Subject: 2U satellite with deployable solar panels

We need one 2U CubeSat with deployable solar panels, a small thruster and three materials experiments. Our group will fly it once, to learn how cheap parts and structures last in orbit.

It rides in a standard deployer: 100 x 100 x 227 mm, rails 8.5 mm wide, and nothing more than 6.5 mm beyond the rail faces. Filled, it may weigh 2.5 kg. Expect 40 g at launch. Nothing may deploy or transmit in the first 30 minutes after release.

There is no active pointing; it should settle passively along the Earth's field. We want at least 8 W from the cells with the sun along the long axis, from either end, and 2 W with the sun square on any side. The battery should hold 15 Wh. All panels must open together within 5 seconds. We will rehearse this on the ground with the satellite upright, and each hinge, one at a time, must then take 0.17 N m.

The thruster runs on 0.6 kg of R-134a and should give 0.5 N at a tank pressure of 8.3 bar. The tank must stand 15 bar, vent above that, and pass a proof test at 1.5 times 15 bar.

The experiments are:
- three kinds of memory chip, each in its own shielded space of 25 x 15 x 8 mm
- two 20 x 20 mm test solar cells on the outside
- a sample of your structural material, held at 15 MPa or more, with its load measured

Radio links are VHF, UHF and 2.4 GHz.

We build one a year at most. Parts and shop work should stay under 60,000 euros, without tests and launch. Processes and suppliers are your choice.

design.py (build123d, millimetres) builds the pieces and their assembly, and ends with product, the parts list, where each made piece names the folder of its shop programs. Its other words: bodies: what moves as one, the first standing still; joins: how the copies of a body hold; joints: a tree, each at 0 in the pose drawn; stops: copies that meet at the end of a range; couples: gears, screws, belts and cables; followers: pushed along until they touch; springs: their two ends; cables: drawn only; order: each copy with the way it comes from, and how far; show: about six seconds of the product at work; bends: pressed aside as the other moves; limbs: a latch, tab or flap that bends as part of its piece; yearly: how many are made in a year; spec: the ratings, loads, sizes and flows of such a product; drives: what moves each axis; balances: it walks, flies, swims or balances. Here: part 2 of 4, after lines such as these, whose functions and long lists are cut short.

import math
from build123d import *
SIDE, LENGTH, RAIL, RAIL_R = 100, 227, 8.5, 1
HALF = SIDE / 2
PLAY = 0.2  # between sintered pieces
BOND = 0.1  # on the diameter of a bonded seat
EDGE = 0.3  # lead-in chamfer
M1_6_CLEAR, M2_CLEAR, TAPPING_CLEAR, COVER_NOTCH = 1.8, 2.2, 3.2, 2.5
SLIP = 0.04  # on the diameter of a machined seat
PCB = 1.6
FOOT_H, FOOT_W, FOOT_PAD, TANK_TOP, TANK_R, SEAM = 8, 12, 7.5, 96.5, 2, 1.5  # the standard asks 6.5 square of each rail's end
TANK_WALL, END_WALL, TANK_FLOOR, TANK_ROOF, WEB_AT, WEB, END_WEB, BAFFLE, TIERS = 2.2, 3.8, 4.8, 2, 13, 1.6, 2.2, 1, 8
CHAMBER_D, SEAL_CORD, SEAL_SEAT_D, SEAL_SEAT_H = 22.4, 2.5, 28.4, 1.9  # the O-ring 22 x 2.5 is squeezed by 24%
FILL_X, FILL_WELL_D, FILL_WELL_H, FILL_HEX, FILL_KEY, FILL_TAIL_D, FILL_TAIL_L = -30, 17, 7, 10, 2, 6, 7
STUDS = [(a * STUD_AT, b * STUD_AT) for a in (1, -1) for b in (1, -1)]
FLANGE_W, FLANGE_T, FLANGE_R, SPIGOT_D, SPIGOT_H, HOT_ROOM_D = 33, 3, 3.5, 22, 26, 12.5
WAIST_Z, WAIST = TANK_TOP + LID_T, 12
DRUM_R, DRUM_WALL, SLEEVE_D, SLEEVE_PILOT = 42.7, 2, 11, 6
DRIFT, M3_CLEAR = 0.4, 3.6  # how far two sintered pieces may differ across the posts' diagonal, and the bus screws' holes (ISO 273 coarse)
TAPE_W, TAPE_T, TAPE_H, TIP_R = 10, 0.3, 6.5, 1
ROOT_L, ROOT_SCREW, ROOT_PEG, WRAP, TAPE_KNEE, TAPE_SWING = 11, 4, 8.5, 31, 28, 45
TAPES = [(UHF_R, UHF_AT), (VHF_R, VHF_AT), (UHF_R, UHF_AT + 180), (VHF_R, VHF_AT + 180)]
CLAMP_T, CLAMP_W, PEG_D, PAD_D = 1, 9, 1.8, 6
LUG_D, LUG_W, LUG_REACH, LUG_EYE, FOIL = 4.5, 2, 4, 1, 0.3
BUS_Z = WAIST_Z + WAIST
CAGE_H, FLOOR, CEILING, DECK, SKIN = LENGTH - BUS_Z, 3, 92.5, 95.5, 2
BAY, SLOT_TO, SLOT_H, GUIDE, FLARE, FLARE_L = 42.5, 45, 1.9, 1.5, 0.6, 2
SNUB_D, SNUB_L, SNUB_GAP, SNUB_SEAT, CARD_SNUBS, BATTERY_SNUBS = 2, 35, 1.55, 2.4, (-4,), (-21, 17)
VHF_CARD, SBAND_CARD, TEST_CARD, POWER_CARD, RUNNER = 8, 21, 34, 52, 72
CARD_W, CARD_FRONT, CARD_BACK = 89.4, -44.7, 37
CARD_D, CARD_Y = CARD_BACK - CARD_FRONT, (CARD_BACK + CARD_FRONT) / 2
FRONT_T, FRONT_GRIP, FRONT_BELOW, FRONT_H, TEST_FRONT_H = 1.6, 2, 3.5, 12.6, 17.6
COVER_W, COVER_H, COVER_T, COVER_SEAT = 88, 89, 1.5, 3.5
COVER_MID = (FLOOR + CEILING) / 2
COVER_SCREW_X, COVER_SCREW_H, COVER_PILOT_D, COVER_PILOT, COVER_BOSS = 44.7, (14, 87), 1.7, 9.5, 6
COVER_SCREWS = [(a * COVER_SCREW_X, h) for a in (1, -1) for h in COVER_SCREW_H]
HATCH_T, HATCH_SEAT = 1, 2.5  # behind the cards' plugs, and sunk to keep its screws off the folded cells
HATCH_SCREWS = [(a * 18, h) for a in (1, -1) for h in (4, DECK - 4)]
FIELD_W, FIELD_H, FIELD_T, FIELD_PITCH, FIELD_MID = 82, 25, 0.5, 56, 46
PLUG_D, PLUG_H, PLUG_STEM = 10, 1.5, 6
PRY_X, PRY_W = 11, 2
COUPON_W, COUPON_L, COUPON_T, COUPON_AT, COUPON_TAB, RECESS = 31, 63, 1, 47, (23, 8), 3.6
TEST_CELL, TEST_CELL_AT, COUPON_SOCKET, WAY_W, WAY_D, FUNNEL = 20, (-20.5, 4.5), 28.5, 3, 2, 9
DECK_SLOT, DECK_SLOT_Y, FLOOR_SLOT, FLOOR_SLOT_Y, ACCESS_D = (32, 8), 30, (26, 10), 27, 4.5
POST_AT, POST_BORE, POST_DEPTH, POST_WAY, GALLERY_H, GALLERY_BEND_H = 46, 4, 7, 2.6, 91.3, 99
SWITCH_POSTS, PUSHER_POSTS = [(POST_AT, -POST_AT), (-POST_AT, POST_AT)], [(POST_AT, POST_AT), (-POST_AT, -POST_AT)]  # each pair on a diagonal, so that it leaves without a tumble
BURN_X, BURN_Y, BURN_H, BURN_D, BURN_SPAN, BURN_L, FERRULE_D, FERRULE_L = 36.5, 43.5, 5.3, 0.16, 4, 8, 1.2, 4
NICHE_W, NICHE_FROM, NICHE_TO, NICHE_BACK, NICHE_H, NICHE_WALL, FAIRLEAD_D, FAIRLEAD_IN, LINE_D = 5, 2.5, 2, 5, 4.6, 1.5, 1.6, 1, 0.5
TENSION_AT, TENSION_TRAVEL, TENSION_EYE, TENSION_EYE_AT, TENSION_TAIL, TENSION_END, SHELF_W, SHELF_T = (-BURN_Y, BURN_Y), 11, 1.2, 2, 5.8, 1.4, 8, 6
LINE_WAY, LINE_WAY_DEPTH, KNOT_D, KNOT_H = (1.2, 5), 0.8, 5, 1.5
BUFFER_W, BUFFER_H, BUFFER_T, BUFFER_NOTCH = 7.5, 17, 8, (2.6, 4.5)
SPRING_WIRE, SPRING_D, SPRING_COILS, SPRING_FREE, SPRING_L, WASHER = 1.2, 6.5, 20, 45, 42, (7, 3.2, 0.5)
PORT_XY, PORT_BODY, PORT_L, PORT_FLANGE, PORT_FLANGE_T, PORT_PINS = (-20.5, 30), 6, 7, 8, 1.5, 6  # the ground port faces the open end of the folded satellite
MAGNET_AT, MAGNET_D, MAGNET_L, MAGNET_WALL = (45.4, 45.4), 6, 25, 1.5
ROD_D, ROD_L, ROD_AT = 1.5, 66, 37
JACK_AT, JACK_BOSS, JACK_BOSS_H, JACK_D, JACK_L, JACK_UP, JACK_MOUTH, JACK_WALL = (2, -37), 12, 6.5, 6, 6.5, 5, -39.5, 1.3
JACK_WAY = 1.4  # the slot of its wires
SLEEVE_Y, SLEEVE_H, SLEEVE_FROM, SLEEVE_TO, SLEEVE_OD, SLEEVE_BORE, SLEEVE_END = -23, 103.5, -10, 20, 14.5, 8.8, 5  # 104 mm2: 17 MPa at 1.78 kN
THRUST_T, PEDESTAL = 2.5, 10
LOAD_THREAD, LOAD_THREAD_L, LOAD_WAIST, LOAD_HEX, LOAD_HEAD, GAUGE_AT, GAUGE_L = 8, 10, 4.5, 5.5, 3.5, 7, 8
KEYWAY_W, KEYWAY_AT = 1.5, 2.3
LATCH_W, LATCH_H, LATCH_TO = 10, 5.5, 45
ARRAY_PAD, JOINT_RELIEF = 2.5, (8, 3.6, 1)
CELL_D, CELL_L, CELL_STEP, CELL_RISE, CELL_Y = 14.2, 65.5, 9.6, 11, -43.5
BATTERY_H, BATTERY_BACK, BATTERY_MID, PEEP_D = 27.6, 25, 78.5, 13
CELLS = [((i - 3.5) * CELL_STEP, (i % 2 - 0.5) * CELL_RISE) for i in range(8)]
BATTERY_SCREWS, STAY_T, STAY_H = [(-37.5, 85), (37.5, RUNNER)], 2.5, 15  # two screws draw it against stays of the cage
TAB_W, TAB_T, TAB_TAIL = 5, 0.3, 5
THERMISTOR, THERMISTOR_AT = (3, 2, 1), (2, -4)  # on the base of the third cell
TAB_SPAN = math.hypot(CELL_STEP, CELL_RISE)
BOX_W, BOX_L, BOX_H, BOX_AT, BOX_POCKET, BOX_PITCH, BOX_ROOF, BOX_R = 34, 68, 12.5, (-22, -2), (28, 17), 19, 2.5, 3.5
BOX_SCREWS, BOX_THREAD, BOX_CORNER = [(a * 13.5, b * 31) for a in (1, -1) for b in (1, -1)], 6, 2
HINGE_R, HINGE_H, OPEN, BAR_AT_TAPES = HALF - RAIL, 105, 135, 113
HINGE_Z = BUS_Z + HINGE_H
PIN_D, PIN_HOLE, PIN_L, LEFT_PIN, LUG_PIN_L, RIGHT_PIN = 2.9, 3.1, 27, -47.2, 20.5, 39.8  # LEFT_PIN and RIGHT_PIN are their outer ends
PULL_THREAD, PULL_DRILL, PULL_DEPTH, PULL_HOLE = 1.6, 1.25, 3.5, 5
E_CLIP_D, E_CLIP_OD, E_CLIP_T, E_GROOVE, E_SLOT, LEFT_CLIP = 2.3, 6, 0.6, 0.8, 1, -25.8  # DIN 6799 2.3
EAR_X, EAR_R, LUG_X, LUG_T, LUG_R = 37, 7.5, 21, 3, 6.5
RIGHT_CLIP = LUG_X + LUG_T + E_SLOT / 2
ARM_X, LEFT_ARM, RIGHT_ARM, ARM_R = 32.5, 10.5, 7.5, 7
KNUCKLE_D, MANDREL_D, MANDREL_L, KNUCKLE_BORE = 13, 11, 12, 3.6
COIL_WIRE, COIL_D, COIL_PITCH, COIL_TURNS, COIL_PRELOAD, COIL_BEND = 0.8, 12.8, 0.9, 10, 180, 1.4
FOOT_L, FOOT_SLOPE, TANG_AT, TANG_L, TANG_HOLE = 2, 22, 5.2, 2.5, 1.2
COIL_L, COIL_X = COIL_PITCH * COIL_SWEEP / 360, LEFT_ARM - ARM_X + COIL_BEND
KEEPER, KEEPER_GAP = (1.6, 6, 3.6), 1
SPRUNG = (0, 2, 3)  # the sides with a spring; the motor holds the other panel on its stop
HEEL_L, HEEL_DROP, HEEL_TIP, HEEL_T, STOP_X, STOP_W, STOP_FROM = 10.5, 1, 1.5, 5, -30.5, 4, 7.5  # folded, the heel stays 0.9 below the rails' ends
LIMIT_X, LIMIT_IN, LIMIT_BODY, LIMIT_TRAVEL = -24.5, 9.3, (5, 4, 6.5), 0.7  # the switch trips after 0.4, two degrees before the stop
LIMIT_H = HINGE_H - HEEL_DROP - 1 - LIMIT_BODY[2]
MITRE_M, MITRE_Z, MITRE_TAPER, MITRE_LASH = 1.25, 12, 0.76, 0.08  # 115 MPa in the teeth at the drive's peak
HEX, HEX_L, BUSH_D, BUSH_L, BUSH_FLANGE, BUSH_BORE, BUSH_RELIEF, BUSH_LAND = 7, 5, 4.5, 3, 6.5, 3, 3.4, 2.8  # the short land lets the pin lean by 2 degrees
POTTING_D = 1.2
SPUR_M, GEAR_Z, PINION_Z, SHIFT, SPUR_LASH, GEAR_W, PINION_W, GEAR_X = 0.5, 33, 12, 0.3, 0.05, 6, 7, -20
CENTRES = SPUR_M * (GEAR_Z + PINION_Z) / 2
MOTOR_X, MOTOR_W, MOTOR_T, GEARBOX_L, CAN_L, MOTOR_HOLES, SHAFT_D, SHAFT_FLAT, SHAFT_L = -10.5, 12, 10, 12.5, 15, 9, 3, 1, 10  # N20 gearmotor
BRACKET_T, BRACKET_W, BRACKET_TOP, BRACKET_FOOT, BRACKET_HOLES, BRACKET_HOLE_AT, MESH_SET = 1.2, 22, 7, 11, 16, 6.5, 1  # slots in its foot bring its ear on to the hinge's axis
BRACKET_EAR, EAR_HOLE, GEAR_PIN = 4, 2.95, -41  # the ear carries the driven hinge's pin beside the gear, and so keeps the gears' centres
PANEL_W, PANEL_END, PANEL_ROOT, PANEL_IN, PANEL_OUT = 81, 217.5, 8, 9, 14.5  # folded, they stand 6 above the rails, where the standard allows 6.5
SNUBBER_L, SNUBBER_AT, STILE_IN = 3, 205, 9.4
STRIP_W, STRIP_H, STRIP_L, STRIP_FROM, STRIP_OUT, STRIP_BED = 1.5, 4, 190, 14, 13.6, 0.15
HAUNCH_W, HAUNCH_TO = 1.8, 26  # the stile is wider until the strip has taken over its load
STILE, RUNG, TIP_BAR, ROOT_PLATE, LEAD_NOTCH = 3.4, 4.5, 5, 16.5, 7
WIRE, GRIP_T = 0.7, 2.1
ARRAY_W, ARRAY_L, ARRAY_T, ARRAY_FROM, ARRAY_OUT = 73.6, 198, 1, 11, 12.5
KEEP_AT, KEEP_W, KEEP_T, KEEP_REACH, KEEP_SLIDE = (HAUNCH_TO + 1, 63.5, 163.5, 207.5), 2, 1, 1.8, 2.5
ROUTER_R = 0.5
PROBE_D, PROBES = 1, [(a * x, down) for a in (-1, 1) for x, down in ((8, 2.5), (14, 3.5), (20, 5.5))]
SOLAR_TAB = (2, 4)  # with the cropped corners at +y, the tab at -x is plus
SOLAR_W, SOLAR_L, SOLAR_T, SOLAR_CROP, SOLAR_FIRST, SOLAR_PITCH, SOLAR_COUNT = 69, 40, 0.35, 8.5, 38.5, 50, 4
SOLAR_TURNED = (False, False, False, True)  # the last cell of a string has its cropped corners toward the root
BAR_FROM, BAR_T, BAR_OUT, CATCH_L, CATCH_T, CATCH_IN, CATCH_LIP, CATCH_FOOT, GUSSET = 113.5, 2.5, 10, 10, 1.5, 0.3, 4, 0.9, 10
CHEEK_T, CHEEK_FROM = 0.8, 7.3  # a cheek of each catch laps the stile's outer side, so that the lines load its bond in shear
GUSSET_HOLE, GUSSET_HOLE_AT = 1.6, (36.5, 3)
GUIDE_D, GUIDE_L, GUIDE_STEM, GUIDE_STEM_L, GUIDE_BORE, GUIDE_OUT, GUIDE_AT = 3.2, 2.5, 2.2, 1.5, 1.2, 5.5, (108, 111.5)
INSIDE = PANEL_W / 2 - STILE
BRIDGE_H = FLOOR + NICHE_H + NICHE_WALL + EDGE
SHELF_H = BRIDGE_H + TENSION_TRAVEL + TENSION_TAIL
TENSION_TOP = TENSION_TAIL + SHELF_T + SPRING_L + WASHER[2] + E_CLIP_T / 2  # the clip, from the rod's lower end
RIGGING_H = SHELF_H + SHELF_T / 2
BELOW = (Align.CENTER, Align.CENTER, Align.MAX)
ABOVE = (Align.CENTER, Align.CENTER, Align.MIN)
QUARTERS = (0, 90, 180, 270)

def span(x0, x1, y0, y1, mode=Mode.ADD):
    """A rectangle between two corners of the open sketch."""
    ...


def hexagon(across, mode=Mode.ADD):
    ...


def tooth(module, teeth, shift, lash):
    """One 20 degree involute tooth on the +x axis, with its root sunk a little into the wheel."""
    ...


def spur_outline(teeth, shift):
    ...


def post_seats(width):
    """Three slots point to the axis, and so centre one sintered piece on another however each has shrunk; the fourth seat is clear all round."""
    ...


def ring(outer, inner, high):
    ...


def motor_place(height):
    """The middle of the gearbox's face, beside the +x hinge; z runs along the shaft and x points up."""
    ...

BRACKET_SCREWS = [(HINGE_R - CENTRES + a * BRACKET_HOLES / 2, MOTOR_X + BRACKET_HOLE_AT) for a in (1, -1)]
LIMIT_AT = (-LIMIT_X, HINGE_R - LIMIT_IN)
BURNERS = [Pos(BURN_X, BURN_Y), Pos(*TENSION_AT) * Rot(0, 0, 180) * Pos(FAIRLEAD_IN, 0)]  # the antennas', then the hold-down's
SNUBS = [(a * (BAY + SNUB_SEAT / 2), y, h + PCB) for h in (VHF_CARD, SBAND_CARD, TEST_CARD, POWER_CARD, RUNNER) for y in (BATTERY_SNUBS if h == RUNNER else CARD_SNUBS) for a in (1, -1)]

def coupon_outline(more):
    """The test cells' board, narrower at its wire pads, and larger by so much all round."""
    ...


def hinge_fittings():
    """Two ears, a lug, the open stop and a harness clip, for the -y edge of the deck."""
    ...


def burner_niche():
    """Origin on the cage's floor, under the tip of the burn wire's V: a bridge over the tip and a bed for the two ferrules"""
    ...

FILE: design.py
def make_card_cage():
    inner, top = HALF - SKIN, COUPON_AT + COUPON_L / 2 + PLAY
    levels = (VHF_CARD, SBAND_CARD, TEST_CARD, POWER_CARD, RUNNER)
    with BuildPart() as cage:
        with BuildSketch():
            RectangleRounded(SIDE, SIDE, RAIL_R)
        extrude(amount=CAGE_H)
        with BuildSketch(Plane.XY.offset(DECK)):  # leaves the four posts
            Rectangle(SIDE, 2 * HINGE_R)
            Rectangle(2 * HINGE_R, SIDE)
        extrude(amount=CAGE_H - DECK, mode=Mode.SUBTRACT)
        with BuildSketch(Plane.XY.offset(FLOOR)):  # card bay, open to the cover side
            span(-BAY, BAY, -HALF, 0)
            Rectangle(2 * inner, 2 * HINGE_R)
            span(-HINGE_R, HINGE_R, 0, inner)
            span(-inner, 0, 0, HALF - HATCH_SEAT)  # the tensioner's corner
        extrude(amount=CEILING - FLOOR, mode=Mode.SUBTRACT)
        with BuildSketch(Plane.XZ.offset(HINGE_R)):  # card guides
            for h in levels:
                for a in (1, -1):
                    span(a * BAY, a * inner, h - GUIDE, h + PCB + SNUB_GAP + GUIDE)
        extrude(amount=-HINGE_R - CARD_BACK - GUIDE)
        with BuildSketch(Plane.YZ.offset(-inner)):  # backing of the test cells' recess
            span(-COUPON_W / 2 - SKIN, COUPON_W / 2 + SKIN, COUPON_AT - COUPON_L / 2 - SKIN, CEILING)
        extrude(amount=inner - SLOT_TO)
        with BuildSketch(Plane.XZ.offset(HALF)):
            for h in levels:
                span(-SLOT_TO, SLOT_TO, h, h + SLOT_H)
        extrude(amount=-HALF - CARD_BACK - BOND, mode=Mode.SUBTRACT)
        with Locations(*SNUBS):  # seats of the cards' cords
            Box(SNUB_SEAT, SNUB_L + 2 * PLAY, SNUB_GAP, align=ABOVE, mode=Mode.SUBTRACT)
        with BuildSketch(Plane.XZ.offset(-CARD_BACK - BOND)):  # the battery's stays
            for x, h in BATTERY_SCREWS:
                span(x - math.copysign(COVER_BOSS / 2, x), math.copysign(inner, x), h - STAY_H / 2, h + STAY_H / 2)
            with Locations(*BATTERY_SCREWS):
                Circle(COVER_NOTCH / 2, mode=Mode.SUBTRACT)
        extrude(amount=-STAY_T)
        with Locations((inner, CARD_BACK + BOND, RUNNER)):  # the lower stay is backed by the post
            Box(inner - HINGE_R, HINGE_R - CARD_BACK, STAY_H, align=(Align.MAX, Align.MIN, Align.CENTER))
        with BuildSketch(Plane.YZ):  # the slots' mouths are flared
            mouth, narrow = COVER_SEAT - HALF, SLOT_H / 2
            with Locations(*[(0, h + narrow) for h in levels]):
                Polygon((-HALF, narrow + FLARE), (-HALF, -narrow - FLARE), (mouth, -narrow - FLARE), (mouth + FLARE_L, -narrow), (mouth + FLARE_L, narrow), (mouth, narrow + FLARE), align=None)
        extrude(amount=SLOT_TO, both=True, mode=Mode.SUBTRACT)
        with BuildSketch(Plane.XZ.offset(HALF)):  # seat of the cover, and the notches it is pried out by
            span(-COVER_W / 2 - PLAY, COVER_W / 2 + PLAY, FLOOR, CEILING)
            with Locations((0, CEILING)), GridLocations(2 * PRY_X, 0, 2, 1):
                Rectangle(PRY_W, 2 * PRY_W)
        extrude(amount=-COVER_SEAT, mode=Mode.SUBTRACT)
        with BuildSketch(Plane.XZ.offset(HINGE_R)):  # bosses of the cover's screws
            for x, h in COVER_SCREWS:
                span(math.copysign(BAY, x), math.copysign(inner, x), h - COVER_BOSS / 2, h + COVER_BOSS / 2)
        extrude(amount=-COVER_BOSS)
        with Locations(Plane.XZ.offset(HALF)), Locations(*COVER_SCREWS):  # each head bears on the cover and on a shoulder
            CounterBoreHole(COVER_PILOT_D / 2, 2.3, COVER_SEAT - COVER_T + BOND, COVER_SEAT + COVER_PILOT)
        with Locations((0, 0, FLOOR)), Locations(*BURNERS):
            add(burner_niche())
        with Locations((*TENSION_AT, FLOOR)):  # backing of the hold-down lines' eyelet, which is sunk so that no tape can catch on it
            Cylinder(NICHE_W / 2, GUIDE_L + GUIDE_STEM_L - FLOOR, align=ABOVE)
        with Locations(TENSION_AT):
            Cylinder((GUIDE_D + PLAY) / 2, GUIDE_L, align=ABOVE, mode=Mode.SUBTRACT)
            Cylinder((GUIDE_STEM + BOND) / 2, BURN_H, align=ABOVE, mode=Mode.SUBTRACT)
        with Locations(*BURNERS), Locations((-FAIRLEAD_IN, 0)):  # a line comes up through the floor and passes the V and the bridge
            Cylinder(FAIRLEAD_D / 2, BRIDGE_H, align=ABOVE, mode=Mode.SUBTRACT)
        with Locations(BURNERS[0] * Pos(-FAIRLEAD_IN, 0)):
            Cone(FAIRLEAD_D, FAIRLEAD_D / 2, FAIRLEAD_D, align=ABOVE, mode=Mode.SUBTRACT)
        with Locations((*TENSION_AT, BRIDGE_H)):  # the lines pass under the rod while it is pinned down on the bridge
            Box(*LINE_WAY, LINE_WAY_DEPTH, align=BELOW, mode=Mode.SUBTRACT)
        with BuildSketch(Plane.XY.offset(SHELF_H)):  # the tensioner's shelf
            span(-inner, TENSION_AT[0] + SHELF_W / 2, TENSION_AT[1] - SHELF_W / 2, HALF - HATCH_SEAT)
            with Locations(TENSION_AT):
                Circle(PIN_HOLE / 2, mode=Mode.SUBTRACT)
        extrude(amount=SHELF_T)
        with Locations((*TENSION_AT, SHELF_H)):  # room for the knots while the rod runs into its buffer
            Cylinder(KNOT_D / 2, KNOT_H, align=ABOVE, mode=Mode.SUBTRACT)
        with Locations(Plane.XZ.offset(-HALF)), Locations((TENSION_AT[0], RIGGING_H)):  # a wire through this hole holds the rod down while the lines are tied
            Cylinder((TENSION_EYE + BOND) / 2, HATCH_SEAT + SHELF_W, align=ABOVE, mode=Mode.SUBTRACT)
        with BuildSketch(Plane.XZ.offset(-HALF)):  # bosses and seat of the plug hatch
            with Locations(*HATCH_SCREWS):
                Rectangle(COVER_BOSS, COVER_BOSS)
        extrude(amount=HATCH_SEAT + COVER_PILOT)
        with Locations(Plane.XZ.offset(-HALF)), Locations(*HATCH_SCREWS):
            Cylinder(COVER_PILOT_D / 2, HATCH_SEAT + COVER_PILOT, align=ABOVE, mode=Mode.SUBTRACT)
        with BuildSketch(Plane.XZ.offset(-HALF)):
            span(-HINGE_R, HINGE_R, 0, DECK)
        extrude(amount=HATCH_SEAT, mode=Mode.SUBTRACT)
        with BuildSketch(Plane.YZ.offset(-HALF)):  # recess of the test cells
            with Locations((0, COUPON_AT)):
                add(coupon_outline(PLAY))
        extrude(amount=RECESS, mode=Mode.SUBTRACT)
        with BuildSketch(Plane.YZ.offset(-HALF)):  # their wire way to the deck
            Polygon((-COUPON_TAB[0] / 2, top), (COUPON_TAB[0] / 2, top), (WAY_W / 2, top + FUNNEL), (WAY_W / 2, DECK), (-WAY_W / 2, DECK), (-WAY_W / 2, top + FUNNEL), align=None)
        extrude(amount=WAY_D, mode=Mode.SUBTRACT)
        with BuildSketch(Plane.XZ):
            Polygon((WAY_D - HALF, DECK - WAY_D), (2 * WAY_D - HALF, DECK), (WAY_D - HALF, DECK), align=None)
        extrude(amount=WAY_W / 2, both=True, mode=Mode.SUBTRACT)
        with PolarLocations(0, 4):
            add(hinge_fittings())
        with Locations(*[Rot(0, 0, QUARTERS[k]) * Pos(COIL_X + COIL_L + KEEPER_GAP, -HINGE_R, DECK) for k in SPRUNG]):  # ribs keep the springs on their mandrels
            Box(*KEEPER, align=(Align.MIN, Align.CENTER, Align.MIN))
        for angle in QUARTERS:  # pin bores
            for start, end in ((LEFT_PIN - EDGE, -EAR_X), (LUG_X, HINGE_R - 1)):
                with Locations(Rot(0, 0, angle) * Pos(start, -HINGE_R, HINGE_H) * Rot(0, 90, 0)):
                    Cylinder(PIN_HOLE / 2, end - start, align=ABOVE, mode=Mode.SUBTRACT)
            with Locations(Rot(0, 0, angle) * Pos(-EAR_X, -HINGE_R, HINGE_H) * Rot(0, 90, 0), Rot(0, 0, angle) * Pos(LUG_X, -HINGE_R, HINGE_H) * Rot(0, -90, 0)):
                CounterSinkHole(PIN_HOLE / 2, PIN_HOLE / 2 + EDGE, 1, 90)
        with Locations((0, 0, CAGE_H)), GridLocations(2 * POST_AT, 2 * POST_AT, 2, 2):
            Hole((POST_BORE + BOND) / 2, POST_DEPTH)
        # The deployment switches' wire ways pass their crimped contacts, which then click into the plugs
        with Locations((*SWITCH_POSTS[1], CAGE_H)):
            Hole(POST_WAY / 2, CAGE_H - CEILING + 2)
        with BuildLine(Plane.YZ.offset(POST_AT)) as gallery:
            FilletPolyline((-POST_AT, CAGE_H), (-POST_AT, GALLERY_BEND_H), (-HINGE_R + 1, GALLERY_H), (-BAY + COVER_BOSS, GALLERY_H), radius=POST_WAY)
        with BuildSketch(Plane.XY.offset(CAGE_H)):
            with Locations(SWITCH_POSTS[0]):
                Circle(POST_WAY / 2)
        sweep(path=gallery.line, mode=Mode.SUBTRACT)
        with BuildSketch(Plane.YZ.offset(SLEEVE_FROM)):  # the creep sleeve; only one end is held, so the deck takes none of its load
            with Locations((SLEEVE_Y, SLEEVE_H)):
                Circle(SLEEVE_OD / 2)
        extrude(amount=SLEEVE_TO - SLEEVE_FROM)
        with BuildSketch(Plane.XY.offset(DECK)):
            with Locations((SLEEVE_TO - PEDESTAL / 2, SLEEVE_Y)):
                Rectangle(PEDESTAL, PEDESTAL)
        extrude(amount=SLEEVE_H - DECK)
        with Locations(Pos(SLEEVE_TO, SLEEVE_Y, SLEEVE_H) * Rot(0, 90, 0)):
            CounterBoreHole(SLEEVE_BORE / 2, (LOAD_THREAD + 1) / 2, LOAD_THREAD_L, SLEEVE_TO - SLEEVE_FROM - SLEEVE_END)
        with BuildSketch(Plane.XY.offset(DECK)):  # cradle and boss of the flight pin
            span(JACK_AT[0] - LATCH_W / 2, JACK_AT[0] + LATCH_W / 2, -LATCH_TO, JACK_AT[1])
        extrude(amount=LATCH_H)
        with Locations((*JACK_AT, DECK)):
            Cylinder(JACK_BOSS / 2, JACK_BOSS_H, align=ABOVE)
        with Locations(Pos(JACK_AT[0], JACK_MOUTH, DECK + JACK_UP) * Rot(-90, 0, 0)):  # the pin is pulled sideways, over the folded panel's root
            Cylinder(JACK_D / 2 + JACK_WALL, JACK_L + JACK_WALL, align=ABOVE)
            with Locations((0, 0, JACK_L)):
                Cylinder((JACK_D + PLAY) / 2, JACK_L + RAIL, align=BELOW, mode=Mode.SUBTRACT)
                Box(JACK_BOSS, JACK_WAY, JACK_L, align=(Align.MAX, Align.CENTER, Align.CENTER), mode=Mode.SUBTRACT)
        with BuildSketch(Plane.XY.offset(DECK)):  # harness slot, ground port, driver holes and insert holes
            with Locations(PORT_XY):
                Circle((PORT_BODY + PLAY) / 2)
            with Locations((0, DECK_SLOT_Y)):
                SlotOverall(*DECK_SLOT)
            with Locations(*STUDS):
                Circle(ACCESS_D / 2)
            with Locations((0, 0), *BRACKET_SCREWS):
                Circle(1.5)
        extrude(amount=CEILING - DECK, mode=Mode.SUBTRACT)
        with Locations((*LIMIT_AT, DECK)):  # pedestal of the open switch
            Box(*LIMIT_BODY[:2], LIMIT_H - DECK, align=ABOVE)
        with BuildSketch():  # harness slot of the floor
            with Locations((0, FLOOR_SLOT_Y)):
                SlotOverall(*FLOOR_SLOT)
        extrude(amount=FLOOR, mode=Mode.SUBTRACT)
        extrude(post_seats(SLEEVE_PILOT + PLAY), amount=1 + PLAY, mode=Mode.SUBTRACT)  # seats of the antenna holder's pilots
        with Locations(*STUDS):
            Cylinder(M3_CLEAR / 2, FLOOR, align=ABOVE, mode=Mode.SUBTRACT)
        with Locations(MAGNET_AT):  # pocket of the stabilising magnet
            Cylinder(MAGNET_D / 2 + MAGNET_WALL, MAGNET_L + SKIN, align=ABOVE)
            Cylinder((MAGNET_D + PLAY) / 2, MAGNET_L, align=ABOVE, mode=Mode.SUBTRACT)
        with BuildSketch(Plane.XY.offset(FLOOR)):  # grooves of the damping rods
            with Locations((0, -ROD_AT), Pos(-ROD_AT, 0) * Rot(0, 0, 90)):
                Rectangle(ROD_L + 1, ROD_D + PLAY)
        extrude(amount=-ROD_D, mode=Mode.SUBTRACT)
    return cage.part


def make_cover():
    with BuildPart() as cover:
        with BuildSketch():
            Rectangle(COVER_W, COVER_H)
            with Locations(*[(x, h - COVER_MID) for x, h in COVER_SCREWS]):
                Circle(COVER_NOTCH / 2, mode=Mode.SUBTRACT)
            with Locations((0, FIELD_MID - COVER_MID)):
                Circle((PLUG_STEM + BOND) / 2, mode=Mode.SUBTRACT)
        extrude(amount=COVER_T)
        with BuildSketch(Plane.XY.offset(COVER_T)):  # the long edges fill out the rail faces, but for the screws' heads
            for a in (1, -1):
                span(a * HINGE_R, a * COVER_W / 2, -COVER_H / 2, COVER_H / 2)
            with Locations(*[(x, h - COVER_MID) for x, h in COVER_SCREWS]):
                Circle(2.3, mode=Mode.SUBTRACT)
        extrude(amount=COVER_SEAT - COVER_T)
    return cover.part


def make_plug_hatch():
    # Comes off so that every plug can be pulled before its card slides out
    with BuildPart() as hatch:
        with BuildSketch():
            with Locations((0, DECK / 2)):
                RectangleRounded(2 * (HINGE_R - PLAY), DECK - 2 * PLAY, 1)
            with Locations(*HATCH_SCREWS):
                Circle(COVER_NOTCH / 2, mode=Mode.SUBTRACT)
        extrude(amount=HATCH_T)
    return hatch.part


def make_shield_plate():
    with BuildPart() as plate:
        Box(FIELD_W, FIELD_H, FIELD_T, align=ABOVE)
    return plate.part


def make_cover_plug():
    with BuildPart() as plug:
        Cylinder(PLUG_D / 2, PLUG_H, align=ABOVE)
        Cylinder(PLUG_STEM / 2, COVER_T, align=BELOW)
        chamfer(plug.edges().group_by(Axis.Z)[0] + plug.edges().group_by(Axis.Z)[-1], EDGE)
    return plug.part


def make_test_cell_board():
    with BuildPart() as board:
        extrude(coupon_outline(0), amount=COUPON_T)
    return board.part


def make_test_cell():
    with BuildPart() as cell:
        Box(TEST_CELL, TEST_CELL, SOLAR_T, align=ABOVE)
    return cell.part


def card(holes=()):
    with BuildPart() as board:
        with BuildSketch():
            RectangleRounded(CARD_W, CARD_D, 1)
            for place in holes:
                with Locations(place):
                    Circle(M2_CLEAR / 2, mode=Mode.SUBTRACT)
        extrude(amount=PCB)
    return board.part


BOX_HOLES = [(BOX_AT[0] + x, BOX_AT[1] + y) for x, y in BOX_SCREWS]


def make_power_board():
    return card()


def make_experiment_board():
    return card(BOX_HOLES)


def make_s_band_board():
    return card()


def make_vhf_uhf_board():
    return card()


def card_front(height, window=False):
    """Origin at the middle of the board's lower front edge."""
    with BuildPart() as front:
        with BuildSketch(Plane.YZ):
            span(-FRONT_T, 0, -FRONT_BELOW, height - FRONT_BELOW)
            span(0, FRONT_GRIP, -GUIDE, PCB + GUIDE)
            span(0, FRONT_GRIP, -BOND, PCB + BOND, Mode.SUBTRACT)
        extrude(amount=BAY - PLAY, both=True)
        if window:
            with BuildSketch(Plane.XZ):
                span(BOX_AT[0] - BOX_W / 2, BOX_AT[0], PCB + GUIDE, height)
            extrude(amount=FRONT_T, mode=Mode.SUBTRACT)
    return front.part


def make_card_front():
    return card_front(FRONT_H)


def make_experiment_front():
    return card_front(TEST_FRONT_H, window=True)


def make_experiment_housing():
    """Shields the three test modules, each in a pocket of its own."""
    with BuildPart() as housing:
        with BuildSketch():
            RectangleRounded(BOX_W, BOX_L, BOX_CORNER)
        extrude(amount=BOX_H)
        with BuildSketch():
            with GridLocations(0, BOX_PITCH, 1, 3):
                RectangleRounded(*BOX_POCKET, BOX_R)
        extrude(amount=BOX_H - BOX_ROOF, mode=Mode.SUBTRACT)
        with Locations(*BOX_SCREWS):
            Cylinder(1, BOX_THREAD, align=ABOVE, mode=Mode.SUBTRACT)
            Cylinder(0.8, BOX_THREAD + 1.5, align=ABOVE, mode=Mode.SUBTRACT)
    return housing.part


def make_battery_card():
    """Origin on the satellite's axis, midway between the two rows of cells."""
    face = CARD_FRONT - FRONT_T
    with BuildPart() as holder:
        with BuildSketch(Plane.XZ.offset(-CELL_Y + TAB_T + PLAY)):
            Rectangle(2 * (BAY - PLAY), BATTERY_H)
        extrude(amount=CELL_Y - TAB_T - PLAY - face)
        with BuildSketch(Plane.XZ.offset(-face)):
            with Locations(*CELLS):
                Circle(BATTERY_H / 2 - CELL_RISE / 2)
            Rectangle(2 * (BAY - PLAY), CELL_RISE + 2 * RUNG)
        extrude(amount=face - BATTERY_BACK)
        with BuildSketch(Plane.XZ.offset(-CARD_FRONT)):  # runners in the cage's slots
            span(-CARD_W / 2, CARD_W / 2, RUNNER - BATTERY_MID, RUNNER - BATTERY_MID + PCB)
        extrude(amount=-CARD_D)
        with BuildSketch(Plane.XY.offset(-BATTERY_H / 2)):
            span(-BAY + 2 * SKIN, BAY - 2 * SKIN, BATTERY_BACK, CARD_BACK)
        extrude(amount=BATTERY_H, mode=Mode.SUBTRACT)
        with Locations(Plane.XZ.offset(-CARD_BACK - BOND)), Locations(*[(x, h - BATTERY_MID) for x, h in BATTERY_SCREWS]):  # bosses of its screws
            Cylinder(COVER_BOSS / 2, CARD_BACK + BOND - BATTERY_BACK, align=ABOVE)
            Cylinder(COVER_PILOT_D / 2, COVER_PILOT, align=ABOVE, mode=Mode.SUBTRACT)
        with BuildSketch(Plane.XZ.offset(-CELL_Y + TAB_T + PLAY)):
            with Locations(*CELLS):
                Circle(CELL_D / 2 + PLAY)
            Rectangle(2 * CELLS[-1][0], CELL_RISE)
        extrude(amount=-CARD_D, mode=Mode.SUBTRACT)
        with BuildSketch(Plane.XZ.offset(-face)):
            with Locations((CELLS[-1][0] - 2, 0), (CELLS[-1][0] - 2 - PEEP_D - WEB, 0)):
                Circle(PEEP_D / 2)
        extrude(amount=-2 * FRONT_T, mode=Mode.SUBTRACT)
    return holder.part


def make_battery_cell():
    with BuildPart() as cell:
        Cylinder(CELL_D / 2, CELL_L - 0.5, align=ABOVE)
        Cylinder(3, CELL_L, align=ABOVE)
    return cell.part


def make_thermistor():
    with BuildPart() as chip:
        Box(*THERMISTOR, align=BELOW)
    return chip.part


def make_cell_link():
    with BuildPart() as link:
        with BuildSketch():
            SlotCenterToCenter(TAB_SPAN, TAB_W)
        extrude(amount=TAB_T)
    return link.part


def make_cell_terminal():
    with BuildPart() as tab:
        with BuildSketch():
            with Locations((TAB_TAIL / 2, 0)):
                SlotCenterToCenter(TAB_TAIL, TAB_W)
            with Locations((TAB_TAIL, 0)):
                Circle(0.75, mode=Mode.SUBTRACT)
        extrude(amount=TAB_T)
    return tab.part


LOAD_L = SLEEVE_TO - SLEEVE_FROM - SLEEVE_END - THRUST_T
LOAD_NECK, LOAD_SHOULDER, LOAD_LEAD = LOAD_L - LOAD_THREAD_L + 0.5, LOAD_L + 0.5, 0.8


def make_load_cell():
    """A column in compression, screwed against the thrust disc in the creep sleeve; origin at its tip."""
    with BuildPart() as cell:
        with BuildSketch(Plane.XZ):
            r, t = LOAD_WAIST / 2, LOAD_THREAD / 2
            Polygon((0, 0), (r - EDGE, 0), (r, EDGE), (r, LOAD_NECK), (t - LOAD_LEAD, LOAD_NECK), (t, LOAD_NECK + LOAD_LEAD), (t, LOAD_SHOULDER), (0, LOAD_SHOULDER), align=None)
        revolve(axis=Axis.Z)
        with BuildSketch(Plane.XY.offset(LOAD_SHOULDER)):
            hexagon(LOAD_HEX)
        extrude(amount=LOAD_HEAD)
        with BuildSketch(Plane.XY.offset(LOAD_NECK)):  # the gauge's leads lie in this keyway, below the thread, and turn with the cell
            span(KEYWAY_AT, LOAD_THREAD, -KEYWAY_W / 2, KEYWAY_W / 2)
        extrude(amount=LOAD_THREAD_L + LOAD_HEAD, mode=Mode.SUBTRACT)
    return cell.part


def make_thrust_disc():
    # Spreads the load cell's 1.78 kN over the sleeve's end wall
    with BuildPart() as disc:
        Cylinder((SLEEVE_BORE - PLAY) / 2, THRUST_T, align=ABOVE)
    return disc.part


def make_strain_gauge():
    with BuildPart() as gauge:
        with BuildSketch():
            Circle(LOAD_WAIST / 2 + 0.35)
            Circle(LOAD_WAIST / 2 + 0.02, mode=Mode.SUBTRACT)
        extrude(amount=GAUGE_L / 2, both=True)
    return gauge.part

def rod(diameter, length):
    with BuildPart() as part:
        Cylinder(diameter / 2, length, align=ABOVE)
        chamfer(part.edges().filter_by(GeomType.CIRCLE), diameter / 10)
    return part.part


def post_plunger(nose):
    with BuildPart() as plunger:
        Cylinder(POST_BORE / 2, POST_DEPTH - 0.5, align=ABOVE)
        with Locations((0, 0, POST_DEPTH - 0.5 + nose - 1.2)):
            Cylinder(1.2, 2, align=BELOW)
            Sphere(1.2)
    return plunger.part


def make_jack():
    return ring(JACK_D, 2.5, JACK_L)


def make_ground_port():
    """Origin under its flange."""
    with BuildPart() as port:
        Cylinder(PORT_BODY / 2, PORT_L, align=BELOW)
        Cylinder(PORT_FLANGE / 2, PORT_FLANGE_T, align=ABOVE)
        chamfer(port.edges().group_by(Axis.Z)[-1], EDGE)
        with Locations((0, 0, PORT_FLANGE_T)):
            Hole(PORT_BODY / 2 - 0.5, PORT_FLANGE_T)
        with PolarLocations(PORT_BODY / 4, PORT_PINS):
            Hole(WIRE / 2, PORT_L / 2)
    return port.part


def make_card_cord():
    with BuildPart() as cord:
        Cylinder(SNUB_D / 2, SNUB_L, rotation=(90, 0, 0))
    return cord.part


TENSION_HOLES = (TENSION_EYE_AT, RIGGING_H - BRIDGE_H)  # for the lines' knots, and for the rigging wire


def make_tension_rod():
    """Origin at its lower end. The spring lifts it by the clip, and once the lines are melted its upper end runs into the buffer."""
    with BuildPart() as part:
        add(pin(TENSION_TOP + TENSION_END, TENSION_TOP))
        with Locations(*[Pos(0, 0, z) * Rot(90, 0, 0) for z in TENSION_HOLES]):
            Cylinder(TENSION_EYE / 2, 2 * PIN_D, mode=Mode.SUBTRACT)
    return part.part


def make_tension_spring():
    return ring(SPRING_D, SPRING_D - 2 * SPRING_WIRE, SPRING_L)


def make_rod_buffer():
    """Origin at its rear upper edge. It is bonded under the deck, between the battery's stay and the post, and the released rod rests in its lower end."""
    with BuildPart() as buffer:
        with BuildSketch():
            span(-BUFFER_W, 0, -BUFFER_H, 0)
            Rectangle(*BUFFER_NOTCH, align=(Align.MAX, Align.MAX), mode=Mode.SUBTRACT)  # passes the rear deployment switch's wires
        extrude(amount=BUFFER_T)
    return buffer.part


# ---- Panels and their drive

OPENED = Rot(OPEN, 0, 0)  # directions of the open pose, in a panel's own frame
MITRE_PLACES = [OPENED * Plane((a * ARM_X, 0, 0), x_dir=(0, 1, 0), z_dir=(a, 0, 0)).location * Rot(0, 0, turn) for a, turn in ((1, 0), (-1, 180 / MITRE_Z))]
GEAR_PLACE = OPENED * Plane((GEAR_X, 0, 0), x_dir=(0, 1, 0), z_dir=(1, 0, 0)).location
GEAR_BUSH = GEAR_PLACE * Pos(0, 0, GEAR_W)


def panel_frame(driven):
    """Origin at the middle of the hinge; folded, the panel hangs along -z on the -y side."""
    edge, knuckle = PANEL_W / 2, LEFT_ARM - ARM_X
    with BuildPart() as frame:
        with BuildSketch(Plane.XZ.offset(PANEL_IN)):
            span(-edge, edge, -PANEL_ROOT, -PANEL_END)
            span(-INSIDE, INSIDE, PLAY - ARRAY_FROM, -PANEL_END, Mode.SUBTRACT)
        extrude(amount=PANEL_OUT - PANEL_IN)
        with BuildSketch(Plane.XZ.offset(PANEL_IN)):
            for a in (1, -1):
                span(a * INSIDE, a * edge, -SNUBBER_AT, -SNUBBER_AT - SNUBBER_L)
        extrude(amount=RAIL - PANEL_IN)
        with BuildSketch(Plane.XZ.offset(PANEL_IN)):  # room for the panel to bow
            span(-edge, edge, -HAUNCH_TO, -SNUBBER_AT)
        extrude(amount=STILE_IN - PANEL_IN, mode=Mode.SUBTRACT)
        with BuildSketch(Plane.XZ.offset(PANEL_IN)):  # slots of the carbon strips
            with Locations((0, -STRIP_FROM - STRIP_L / 2)), GridLocations(PANEL_W - STILE, 0, 2, 1):
                Rectangle(STRIP_W + 2 * STRIP_BED, STRIP_L + 2 * STRIP_BED)
        extrude(amount=STRIP_OUT - PANEL_IN, mode=Mode.SUBTRACT)
        with BuildSketch(Plane.XZ.offset(PANEL_IN)):  # blocks that lead the stiles' load into the arms
            for a in (1, -1):
                span(a * ARM_X, a * INSIDE, -PANEL_ROOT, -ROOT_PLATE)
                span(a * (INSIDE - HAUNCH_W), a * INSIDE, -ROOT_PLATE, -HAUNCH_TO)
        extrude(amount=PANEL_OUT - PANEL_IN)
        for out, downs in ((ARRAY_OUT - ARRAY_T - BOND - KEEP_T, KEEP_AT), (ARRAY_OUT, KEEP_AT[-1:])):  # the board's lugs; at the tip it has a pair on each face
            with BuildSketch(Plane.XZ.offset(out)):
                with Locations(*[(a * (INSIDE + KEEP_W / 2), -down) for a in (1, -1) for down in downs]):
                    SlotOverall(2 * KEEP_REACH + KEEP_W, KEEP_W)
                Rectangle(2 * INSIDE, 2 * PANEL_END, mode=Mode.INTERSECT)
            extrude(amount=KEEP_T)
        with BuildSketch(Plane.XZ.offset(PANEL_IN)):  # seat of the lead's clamp
            span(-LEAD_NOTCH / 2, LEAD_NOTCH / 2, -PANEL_ROOT, -ARRAY_FROM)
        extrude(amount=GRIP_T, mode=Mode.SUBTRACT)
        with BuildSketch(Plane.XZ.offset(ARRAY_OUT)):  # root plate, rungs and tip bar lie on the outer side
            span(-INSIDE, INSIDE, -PANEL_ROOT, -ROOT_PLATE)
            span(-INSIDE, INSIDE, TIP_BAR - PANEL_END, -PANEL_END)
            with Locations((0, -SOLAR_FIRST - SOLAR_PITCH * (SOLAR_COUNT - 1) / 2)), GridLocations(0, SOLAR_PITCH, 1, SOLAR_COUNT - 1):
                Rectangle(2 * INSIDE, RUNG)
        extrude(amount=PANEL_OUT - ARRAY_OUT)
        with BuildSketch(Plane.XZ.offset(ARRAY_OUT)):  # room for the lead's solder joints
            with Locations((0, -ARRAY_FROM - ARRAY_PAD)):
                Rectangle(*JOINT_RELIEF[:2])
        extrude(amount=JOINT_RELIEF[2], mode=Mode.SUBTRACT)
        for x in (-edge, ARM_X):  # the root corners are mitred to pass the neighbours
            with BuildSketch(Plane.YZ.offset(x)):
                Polygon((-PANEL_IN, -PANEL_ROOT), (-PANEL_OUT, -PANEL_ROOT), (-PANEL_OUT, PANEL_IN - PANEL_OUT - PANEL_ROOT), align=None)
            extrude(amount=edge - ARM_X, dir=(1, 0, 0), mode=Mode.SUBTRACT)
        for x, width in ((-ARM_X, LEFT_ARM), (ARM_X - RIGHT_ARM, RIGHT_ARM)):
            with BuildSketch(Plane.YZ.offset(x)):
                with BuildLine():
                    root = Polyline((-PANEL_OUT, -PANEL_ROOT), (-PANEL_OUT, -PANEL_ROOT - 1), (-PANEL_IN, -PANEL_ROOT - 1))
                    reach = [(p, math.degrees(math.atan2(p.Y, p.X) + a * math.acos(ARM_R / p.length))) for p, a in ((root @ 0, -1), (root @ 1, 1))]
                    arc = CenterArc((0, 0), ARM_R, reach[1][1], (reach[0][1] - reach[1][1]) % 360)
                    Line(arc @ 0, reach[1][0])
                    Line(arc @ 1, reach[0][0])
                make_face()
            extrude(amount=width, dir=(1, 0, 0))
        with BuildSketch(Plane(OPENED * Plane.YZ.offset(-ARM_X).location)):  # heel that lands on the stop
            Polygon((0, -HEEL_DROP), (HEEL_L, -HEEL_DROP), (HEEL_L, HEEL_TIP), (ARM_R - 2, HEEL_T), (0, HEEL_T), align=None)
        extrude(amount=LEFT_ARM)
        with Locations(Plane.YZ.offset(knuckle)):
            if driven:
                Cylinder(KNUCKLE_D / 2, GEAR_X - knuckle, align=ABOVE)
            else:  # the opening spring's mandrel, and the hole for its tang
                Cylinder(MANDREL_D / 2, MANDREL_L, align=ABOVE)
                with Locations((-COIL_D / 2, -TANG_AT)):
                    Cylinder(TANG_HOLE / 2, TANG_L + EDGE, align=BELOW, mode=Mode.SUBTRACT)
        if driven:  # the drive gear sits on a hexagon, with a bush in its end
            with BuildSketch(Plane(GEAR_PLACE)):
                hexagon(HEX - PLAY / 2)
            extrude(amount=GEAR_W)
            with Locations(GEAR_BUSH):
                Cylinder((BUSH_D + BOND) / 2, BUSH_L + PLAY, align=BELOW, mode=Mode.SUBTRACT)
        with BuildSketch(Plane.YZ):
            Circle(KNUCKLE_BORE / 2)
        extrude(amount=ARM_X, both=True, mode=Mode.SUBTRACT)
        with BuildSketch(Plane(OPENED * Plane.YZ.offset(LEFT_CLIP).location)):  # slot for the pin's clip
            with Locations((-ARM_R / 2, 0)):
                SlotCenterToCenter(ARM_R, E_CLIP_OD + 2 * PLAY)
        extrude(amount=E_SLOT / 2, both=True, mode=Mode.SUBTRACT)
        for place in MITRE_PLACES:
            with BuildSketch(Plane(place)):
                hexagon(HEX + PLAY)
            extrude(amount=-HEX_L - PLAY, mode=Mode.SUBTRACT)
        with Locations(*[OPENED * Pos(a * (ARM_X - HEX_L / 2), 0) * Rot(90, 0, 0) for a in (1, -1)]):  # the mitre gears are potted through these, once they are timed
            Cylinder(POTTING_D / 2, ARM_R + 1, align=ABOVE, mode=Mode.SUBTRACT)
    return frame.part


def make_panel_frame():
    return panel_frame(driven=False)


def make_driven_frame():
    return panel_frame(driven=True)


def make_carbon_strip():
    """It lies in silicone, under a pale skin of it."""
    with BuildPart() as strip:
        Box(STRIP_W, STRIP_H, STRIP_L, align=(Align.CENTER, Align.MIN, Align.MAX))
    return strip.part


MITRE_APEX, MITRE_PITCH, MITRE_SLANT = HINGE_R - ARM_X, MITRE_M * MITRE_Z / 2, math.radians(45)


def mitre_point(share, modules):
    """Radius and height of a point so many modules above the pitch cone, at a share of the way from its apex to the heel."""
    rise = modules * MITRE_M * math.sin(MITRE_SLANT)
    return (MITRE_PITCH + rise) * share, MITRE_APEX - (MITRE_PITCH - rise) * share


MITRE_FLOOR = mitre_point(MITRE_TAPER, -1.4)[1]
MITRE_BACK_R = MITRE_PITCH - mitre_point(1, 0)[1]
BUSH_FLANGE_T = EAR_X - PLAY - ARM_X - MITRE_FLOOR


def make_mitre_gear():
    """Origin on the face that bears on the arm; the pitch cone's apex is where two hinges meet."""
    virtual, heel, toe = MITRE_Z / math.cos(MITRE_SLANT), 1.04, MITRE_TAPER - 0.04
    with BuildPart() as one:
        for share in (heel, toe):
            radius, height = mitre_point(share, 0)
            with BuildSketch(Plane((radius, 0, height), x_dir=(1, 0, 1), z_dir=(-1, 0, 1))):
                with Locations((-MITRE_M * share * virtual / 2, 0)):
                    add(tooth(MITRE_M * share, virtual, 0, MITRE_LASH))
        loft(ruled=True)
    with BuildPart() as gear:
        with BuildSketch(Plane.XZ):  # root cone
            Polygon((0, -1), mitre_point(heel + 0.1, -1.25), mitre_point(toe, -1.25), (0, MITRE_APEX / 2), align=None)
        revolve(axis=Axis.Z)
        with PolarLocations(0, MITRE_Z):
            add(one.part)
        with BuildSketch(Plane.XZ):  # back, back cone, front cone and dish
            Polygon((0, 0), (MITRE_BACK_R, 0), mitre_point(1, 2), mitre_point(MITRE_TAPER, 2), mitre_point(MITRE_TAPER, -1.4), (0, MITRE_FLOOR), align=None)
        revolve(axis=Axis.Z, mode=Mode.INTERSECT)
        with BuildSketch():
            hexagon(HEX)
        extrude(amount=-HEX_L)
        chamfer(gear.edges().group_by(Axis.Z)[0], EDGE)
        Hole(BUSH_D / 2)
    return gear.part


def make_hinge_bush():
    """Origin under its flange, which takes the panel's end thrust."""
    with BuildPart() as bush:
        Cylinder((BUSH_D - SLIP) / 2, BUSH_L, align=BELOW)
        Cylinder(BUSH_FLANGE / 2, BUSH_FLANGE_T, align=ABOVE)
        Hole(BUSH_BORE / 2)
        with Locations((0, 0, BUSH_FLANGE_T - BUSH_LAND)):
            Cylinder(BUSH_RELIEF / 2, BUSH_L, align=BELOW, mode=Mode.SUBTRACT)
    return bush.part


PIN_GROOVE, LUG_PIN_GROOVE = LEFT_PIN + PIN_L - LEFT_CLIP, RIGHT_CLIP - RIGHT_PIN + LUG_PIN_L
GEAR_PIN_L, GEAR_PIN_GROOVE = MOTOR_X - GEAR_PIN, MOTOR_X - LEFT_CLIP


def pin(length, *grooves, tapped=False):
    """Origin at its inner end. It lies dry in its bores, and an E-clip keeps it there."""
    with BuildPart() as part:
        Cylinder(PIN_D / 2, length, align=ABOVE)
        chamfer(part.edges().group_by(Axis.Z)[-1], EDGE)
        with BuildSketch(*[Plane.XY.offset(groove) for groove in grooves]):
            Circle(PIN_D)
            Circle(E_CLIP_D / 2, mode=Mode.SUBTRACT)
        extrude(amount=E_GROOVE / 2, both=True, mode=Mode.SUBTRACT)
        if tapped:  # an M1.6 screw draws it out to free the panel
            Cylinder(PULL_THREAD / 2, PULL_DEPTH, align=ABOVE, mode=Mode.SUBTRACT)
            Cylinder(PULL_DRILL / 2, PULL_HOLE, align=ABOVE, mode=Mode.SUBTRACT)
    return part.part


def make_hinge_pin():
    return pin(PIN_L, PIN_GROOVE, tapped=True)


def make_lug_pin():
    return pin(LUG_PIN_L, LUG_PIN_GROOVE)


def make_gear_pin():
    return pin(GEAR_PIN_L, GEAR_PIN_GROOVE, tapped=True)


def spring_ends():
    """In the hinge's frame, with the panel open: the foot's tip and knee on the deck, the coil's two ends, and the tang's knee and tip."""
    slope, r, low = math.radians(FOOT_SLOPE), COIL_D / 2, DECK + COIL_WIRE / 2 - HINGE_H
    first = Vector(COIL_X + COIL_L, r * math.sin(slope), -r * math.cos(slope))
    knee = Vector(first.X, first.Y - (first.Z - low) / math.tan(slope), low)
    last, bend, tip = ((Rot(-OPEN, 0, 0) * Pos(x, -r, z)).position for x, z in ((COIL_X, 0), (COIL_X, -TANG_AT), (LEFT_ARM - ARM_X - TANG_L, -TANG_AT)))
    return knee - Vector(0, FOOT_L, 0), knee, first, last, bend, tip


def make_opening_spring():
    """Its foot presses on the deck and its tang on the panel's arm; the coil is drawn as a plain ring"""
    ends = spring_ends()
    with BuildPart() as spring:
        with BuildSketch(Plane.YZ.offset(COIL_X - COIL_WIRE / 2)):
            Circle((COIL_D + COIL_WIRE) / 2)
            Circle((COIL_D - COIL_WIRE) / 2, mode=Mode.SUBTRACT)
        extrude(amount=COIL_L + COIL_WIRE)
        for leg in (ends[:3], ends[3:]):
            with BuildLine() as path:
                FilletPolyline(*leg, radius=COIL_BEND)
            with BuildSketch(Plane(leg[0], z_dir=leg[1] - leg[0])):
                Circle(COIL_WIRE / 2 - 0.01)
            sweep(path=path.line)
    return spring.part


def make_drive_gear():
    with BuildPart() as gear:
        with BuildSketch():
            add(spur_outline(GEAR_Z, -SHIFT))
            hexagon(HEX, Mode.SUBTRACT)
        extrude(amount=GEAR_W)
    return gear.part


def make_pinion():
    with BuildPart() as pinion:
        with BuildSketch():
            add(spur_outline(PINION_Z, SHIFT))
            add(shaft_section(SLIP), mode=Mode.SUBTRACT)
        extrude(amount=PINION_W)
    return pinion.part


def shaft_section(more):
    with BuildSketch() as sketch:
        Circle((SHAFT_D + more) / 2)
        span(SHAFT_FLAT + more / 2, SHAFT_D, -SHAFT_D, SHAFT_D, Mode.SUBTRACT)
    return sketch.sketch


def make_gearmotor():
    with BuildPart() as motor:
        Box(MOTOR_W, MOTOR_T, GEARBOX_L, align=BELOW)
        with BuildSketch(Plane.XY.offset(-GEARBOX_L)):
            Circle(MOTOR_W / 2)
            Rectangle(MOTOR_W, MOTOR_T, mode=Mode.INTERSECT)
        extrude(amount=-CAN_L)
        with Locations((0, 0, -GEARBOX_L - CAN_L)), GridLocations(MOTOR_HOLES, 0, 2, 1):
            Box(0.4, 1.5, 1.8, align=BELOW)
        Cylinder(2, 0.7, align=ABOVE)
        with Locations((0, 0, 0.7)):
            Hole(SHAFT_D / 2 + 0.02, 4.8)
        with GridLocations(MOTOR_HOLES, 0, 2, 1):
            Hole(0.8, 2.8)
    return motor.part


def make_gearmotor_shaft():
    with BuildPart() as shaft:
        with Locations((0, 0, 2)):
            Cylinder(SHAFT_D / 2, 6, align=BELOW)
        extrude(shaft_section(0), amount=SHAFT_L)
    return shaft.part


def bracket_face_cuts():
    """What is cut from the upright leg: its shoulders, and the pilot for the gearbox's boss."""
    with BuildSketch() as sketch:
        for a in (1, -1):
            span(-MOTOR_HOLES / 2, BRACKET_TOP, a * MOTOR_T / 2, a * BRACKET_W)
        Circle(2.1)
    return sketch.sketch


def bracket_ear():
    """It reaches from the upright leg round the hinge's axis."""
    with BuildSketch() as sketch:
        span(-MOTOR_HOLES / 2, BRACKET_EAR, -MOTOR_T / 2, -CENTRES - BRACKET_EAR)
        fillet(sketch.vertices().group_by(Axis.Y)[0], BRACKET_EAR - 1)
    return sketch.sketch


def make_motor_bracket():
    """In the motor's frame: x up, z along the shaft."""
    base, t = DECK - HINGE_H, BRACKET_T
    with BuildPart() as bracket:
        with BuildSketch(Plane.XZ) as section:
            Polygon((base, t), (base, -BRACKET_FOOT), (base + t, -BRACKET_FOOT), (base + t, 0), (BRACKET_TOP, 0), (BRACKET_TOP, t), align=None)
            fillet(section.vertices().sort_by_distance((base, t))[0], 2 * t)
            fillet(section.vertices().sort_by_distance((base + t, 0))[0], t)
        extrude(amount=BRACKET_W / 2, both=True)
        extrude(bracket_face_cuts(), amount=t, mode=Mode.SUBTRACT)
        extrude(bracket_ear(), amount=t)
        with GridLocations(MOTOR_HOLES, 0, 2, 1):
            Cylinder(M1_6_CLEAR / 2, t, align=ABOVE, mode=Mode.SUBTRACT)
        with Locations((0, -CENTRES)):
            Cylinder(EAR_HOLE / 2, t, align=ABOVE, mode=Mode.SUBTRACT)
        with BuildSketch(Plane.YZ.offset(base)):
            with Locations((0, -BRACKET_HOLE_AT)), GridLocations(BRACKET_HOLES, 0, 2, 1):
                SlotCenterToCenter(MESH_SET, M2_CLEAR)
        extrude(amount=t, mode=Mode.SUBTRACT)
    return bracket.part


def make_limit_switch():
    with BuildPart() as switch:
        Box(*LIMIT_BODY, align=ABOVE)
        with Locations((0, 0, LIMIT_BODY[2])):
            Hole(0.85, 4)
    return switch.part


def make_limit_plunger():
    return rod(1.6, 4)


def make_array_board():
    """Carries four cells on each face; origin at the middle of its root edge, y toward the tip."""
    with BuildPart() as board:
        with BuildSketch() as outline:
            span(-ARRAY_W / 2, ARRAY_W / 2, 0, ARRAY_L)
            for a in (1, -1):  # it passes the frame's corner blocks and haunches
                for x, down in ((ARM_X, ROOT_PLATE), (INSIDE - HAUNCH_W, HAUNCH_TO)):
                    corner = (a * (x - EDGE), down + EDGE - ARRAY_FROM)
                    span(corner[0], a * INSIDE, 0, corner[1], Mode.SUBTRACT)
                    fillet(outline.vertices().sort_by_distance(corner)[0], ROUTER_R)
            with Locations(*[(a * (INSIDE + KEEP_W / 2), down - KEEP_SLIDE - ARRAY_FROM) for a in (1, -1) for down in KEEP_AT[1:]]):
                SlotOverall(2 * (KEEP_REACH + PLAY) + KEEP_W, KEEP_W + 2 * PLAY, mode=Mode.SUBTRACT)
        extrude(amount=ARRAY_T)
        with Locations(*PROBES):
            Hole(PROBE_D / 2)
    return board.part


def make_lead_clamp():
    # Bonded over the panel's two wires, it takes the loop's pull off their solder joints
    with BuildPart() as clamp:
        Box(LEAD_NOTCH - 2 * PLAY, ARRAY_FROM - PLAY - PANEL_ROOT, GRIP_T, align=(Align.CENTER, Align.MIN, Align.MIN))
        Box(2 * WIRE + BOND, ARRAY_FROM, WIRE, align=ABOVE, mode=Mode.SUBTRACT)
    return clamp.part


def make_solar_cell():
    with BuildPart() as cell:
        with BuildSketch() as outline:
            Rectangle(SOLAR_W, SOLAR_L)
            chamfer(outline.vertices().group_by(Axis.Y)[-1], SOLAR_CROP)
            Rectangle(SOLAR_W + 2 * SOLAR_TAB[0], SOLAR_TAB[1])  # the tabs of its two contacts
        extrude(amount=SOLAR_T)
    return cell.part


def make_hold_down_bar():
    """In the panel's frame. Folded, its two catches lie in the waist, where the hold-down lines pull on them, and fence the coiled tapes in."""
    edge, end, cheek, board = PANEL_W / 2, INSIDE - BOND, (PANEL_W + BOND) / 2, ARRAY_OUT - ARRAY_T
    knee, lip = (edge, -CATCH_IN), (edge - CATCH_LIP, CATCH_LIP - CATCH_IN)
    tip = (lip[0] - 1, lip[1] - 1)
    with BuildPart() as bar:
        with BuildSketch(Plane.XY.offset(-BAR_FROM - BAR_T)):
            Polygon((0, -board), (end, -board), (end, -STILE_IN), (edge, -STILE_IN), knee, lip, tip, (edge - GUSSET, -BAR_OUT), (0, -BAR_OUT), align=None)
        extrude(amount=BAR_T)
        with BuildSketch(Plane.XY.offset(-BAR_FROM - BAR_T)):
            Polygon((edge - CATCH_T, -STILE_IN), (edge, -STILE_IN), knee, lip, tip, (edge - CATCH_T, -CATCH_IN - 0.5), align=None)
            span(end - CATCH_FOOT, edge, -STILE_IN, CATCH_FOOT - STILE_IN)  # its foot is bonded to three faces of the stile and to the carbon strip
            span(end - CATCH_FOOT, end, -STILE_IN, -board)
            span(edge, cheek + CHEEK_T, -CHEEK_FROM, -STILE_IN)
            span(cheek, cheek + CHEEK_T, -STILE_IN, -PANEL_OUT)
        extrude(amount=CATCH_L)
        with Locations(Plane.YZ.offset(edge)), Locations(*[(-GUIDE_OUT, -down) for down in GUIDE_AT]):
            Hole((GUIDE_STEM + BOND) / 2, CATCH_T)
        with Locations((GUSSET_HOLE_AT[0], -GUSSET_HOLE_AT[1], -BAR_FROM)):
            Hole(GUSSET_HOLE / 2, BAR_T)
        mirror(about=Plane.YZ)
    return bar.part


def make_line_guide():
    """An eyelet for a hold-down line, countersunk and tumbled at both mouths; origin under the head."""
    with BuildPart() as guide:
        Cylinder(GUIDE_D / 2, GUIDE_L, align=ABOVE)
        chamfer(guide.edges().group_by(Axis.Z)[-1], EDGE)
        Cylinder(GUIDE_STEM / 2, GUIDE_STEM_L, align=BELOW)
        with Locations((0, 0, GUIDE_L), Pos(0, 0, -GUIDE_STEM_L) * Rot(180, 0, 0)):
            CounterSinkHole(GUIDE_BORE / 2, GUIDE_BORE / 2 + EDGE, GUIDE_L, 90)
    return guide.part


# ---- Standard parts

def screw(diameter, length, head, high, socket=0, point=False):
    with BuildPart() as part:
        Cylinder(head / 2, high, align=ABOVE)
        fillet(part.edges().group_by(Axis.Z)[-1], high * (0.1 if socket else 0.5))
        Cylinder(diameter / 2, length, align=BELOW)
        chamfer(part.edges().group_by(Axis.Z)[0], *((diameter * 0.39, diameter * 0.39) if point else (diameter * 0.12,)))
        with BuildSketch(Plane.XY.offset(high)):
            if socket:
                hexagon(socket)
            else:
                Rectangle(head / 2, head / 8)
                Rectangle(head / 8, head / 2)
        extrude(amount=-high * 0.55, mode=Mode.SUBTRACT)
    return part.part


def insert(diameter, length):
    with BuildPart() as part:
        Cylinder((diameter + 1) / 2, length, align=BELOW)
        Hole(diameter / 2)
    return part.part


def make_injector_seal():
    with BuildPart() as part:
        Torus((SPIGOT_D + SEAL_CORD) / 2, SEAL_CORD / 2)
    return part.part


def make_nut():
    with BuildPart() as part:
        with BuildSketch():
            hexagon(4)
            Circle(1, mode=Mode.SUBTRACT)
        extrude(amount=1.6)
    return part.part


def make_e_clip():
    with BuildPart() as part:
        with BuildSketch():
            Circle(E_CLIP_OD / 2)
            Circle(E_CLIP_D / 2, mode=Mode.SUBTRACT)
            span(0, E_CLIP_OD, -0.97, 0.97, Mode.SUBTRACT)
        extrude(amount=E_CLIP_T)
    return part.part


# ---- Places

SIDES = [Rot(0, 0, angle) for angle in QUARTERS]  # cover side first, then anticlockwise
HINGES = [side * Pos(0, -HINGE_R, HINGE_Z) for side in SIDES]
PANELS = [hinge * Rot(-OPEN, 0, 0) for hinge in HINGES]
ARRAY = Plane((0, -ARRAY_OUT, -ARRAY_FROM), x_dir=(1, 0, 0), z_dir=(0, 1, 0)).location
GRIP = Plane((0, -PANEL_IN - GRIP_T, -PANEL_ROOT), x_dir=(1, 0, 0), z_dir=(0, 1, 0)).location
SOLAR_PLACES = [face * Pos(0, SOLAR_FIRST - ARRAY_FROM + i * SOLAR_PITCH) * Rot(0, 0, 180 * turned)
                for face in (Pos(0, 0, ARRAY_T), Rot(0, 180, 0)) for i, turned in enumerate(SOLAR_TURNED)]
STRIP_PLACES = [Pos(a * (PANEL_W - STILE) / 2, -STRIP_OUT, -STRIP_FROM) for a in (1, -1)]
GUIDE_PLACES = [Pos(a * (PANEL_W / 2 - CATCH_T), -GUIDE_OUT, -down) * Rot(0, -a * 90, 0) for a in (1, -1) for down in GUIDE_AT]
BUSH_PLACES = [*(panel * place * Pos(0, 0, MITRE_FLOOR) for panel in PANELS for place in MITRE_PLACES), PANELS[1] * GEAR_BUSH]
EYELETS = [*(panel * place for panel in PANELS for place in GUIDE_PLACES), Pos(*TENSION_AT, BUS_Z + GUIDE_L) * Rot(180, 0, 0)]
DECK_Z = BUS_Z + DECK
MOTOR = motor_place(HINGE_Z)
SHAFT = MOTOR * Rot(0, 0, 180 / PINION_Z)  # a gap of the pinion faces a tooth of the gear
DRUMS = [Pos(0, 0, WAIST_Z + TAPE_H) * Rot(0, 0, angle) for _, angle in TAPES]
ROOTS = [drum * Plane.YZ.offset(radius).location for drum, (radius, _) in zip(DRUMS, TAPES)]
FEEDS = [root * Pos(-ROOT_SCREW, 0, -PAD_D - FOIL) for root in ROOTS]
MONOPOLE_FEED = Pos(0, 0, DECK_Z + TAPE_T) * Rot(0, 0, 90)
BURNS = [Pos(0, 0, BUS_Z + BURN_H) * place for place in BURNERS]
JACK = Pos(JACK_AT[0], JACK_MOUTH, DECK_Z + JACK_UP) * Rot(-90, 0, 0)
COVER = Plane.XZ.offset(HALF - COVER_SEAT).location * Pos(0, BUS_Z)
TENSIONER = Pos(*TENSION_AT, BUS_Z + BRIDGE_H + TENSION_TRAVEL)
SPRING_Z = BUS_Z + SHELF_H + SHELF_T
BUFFER = Plane.YZ.offset(SKIN + PLAY - HALF).location * Pos(HALF - HATCH_SEAT - PLAY, BUS_Z + CEILING)
FILL = Pos(FILL_X, 0, FOOT_H + FILL_WELL_H + FILL_KEY)
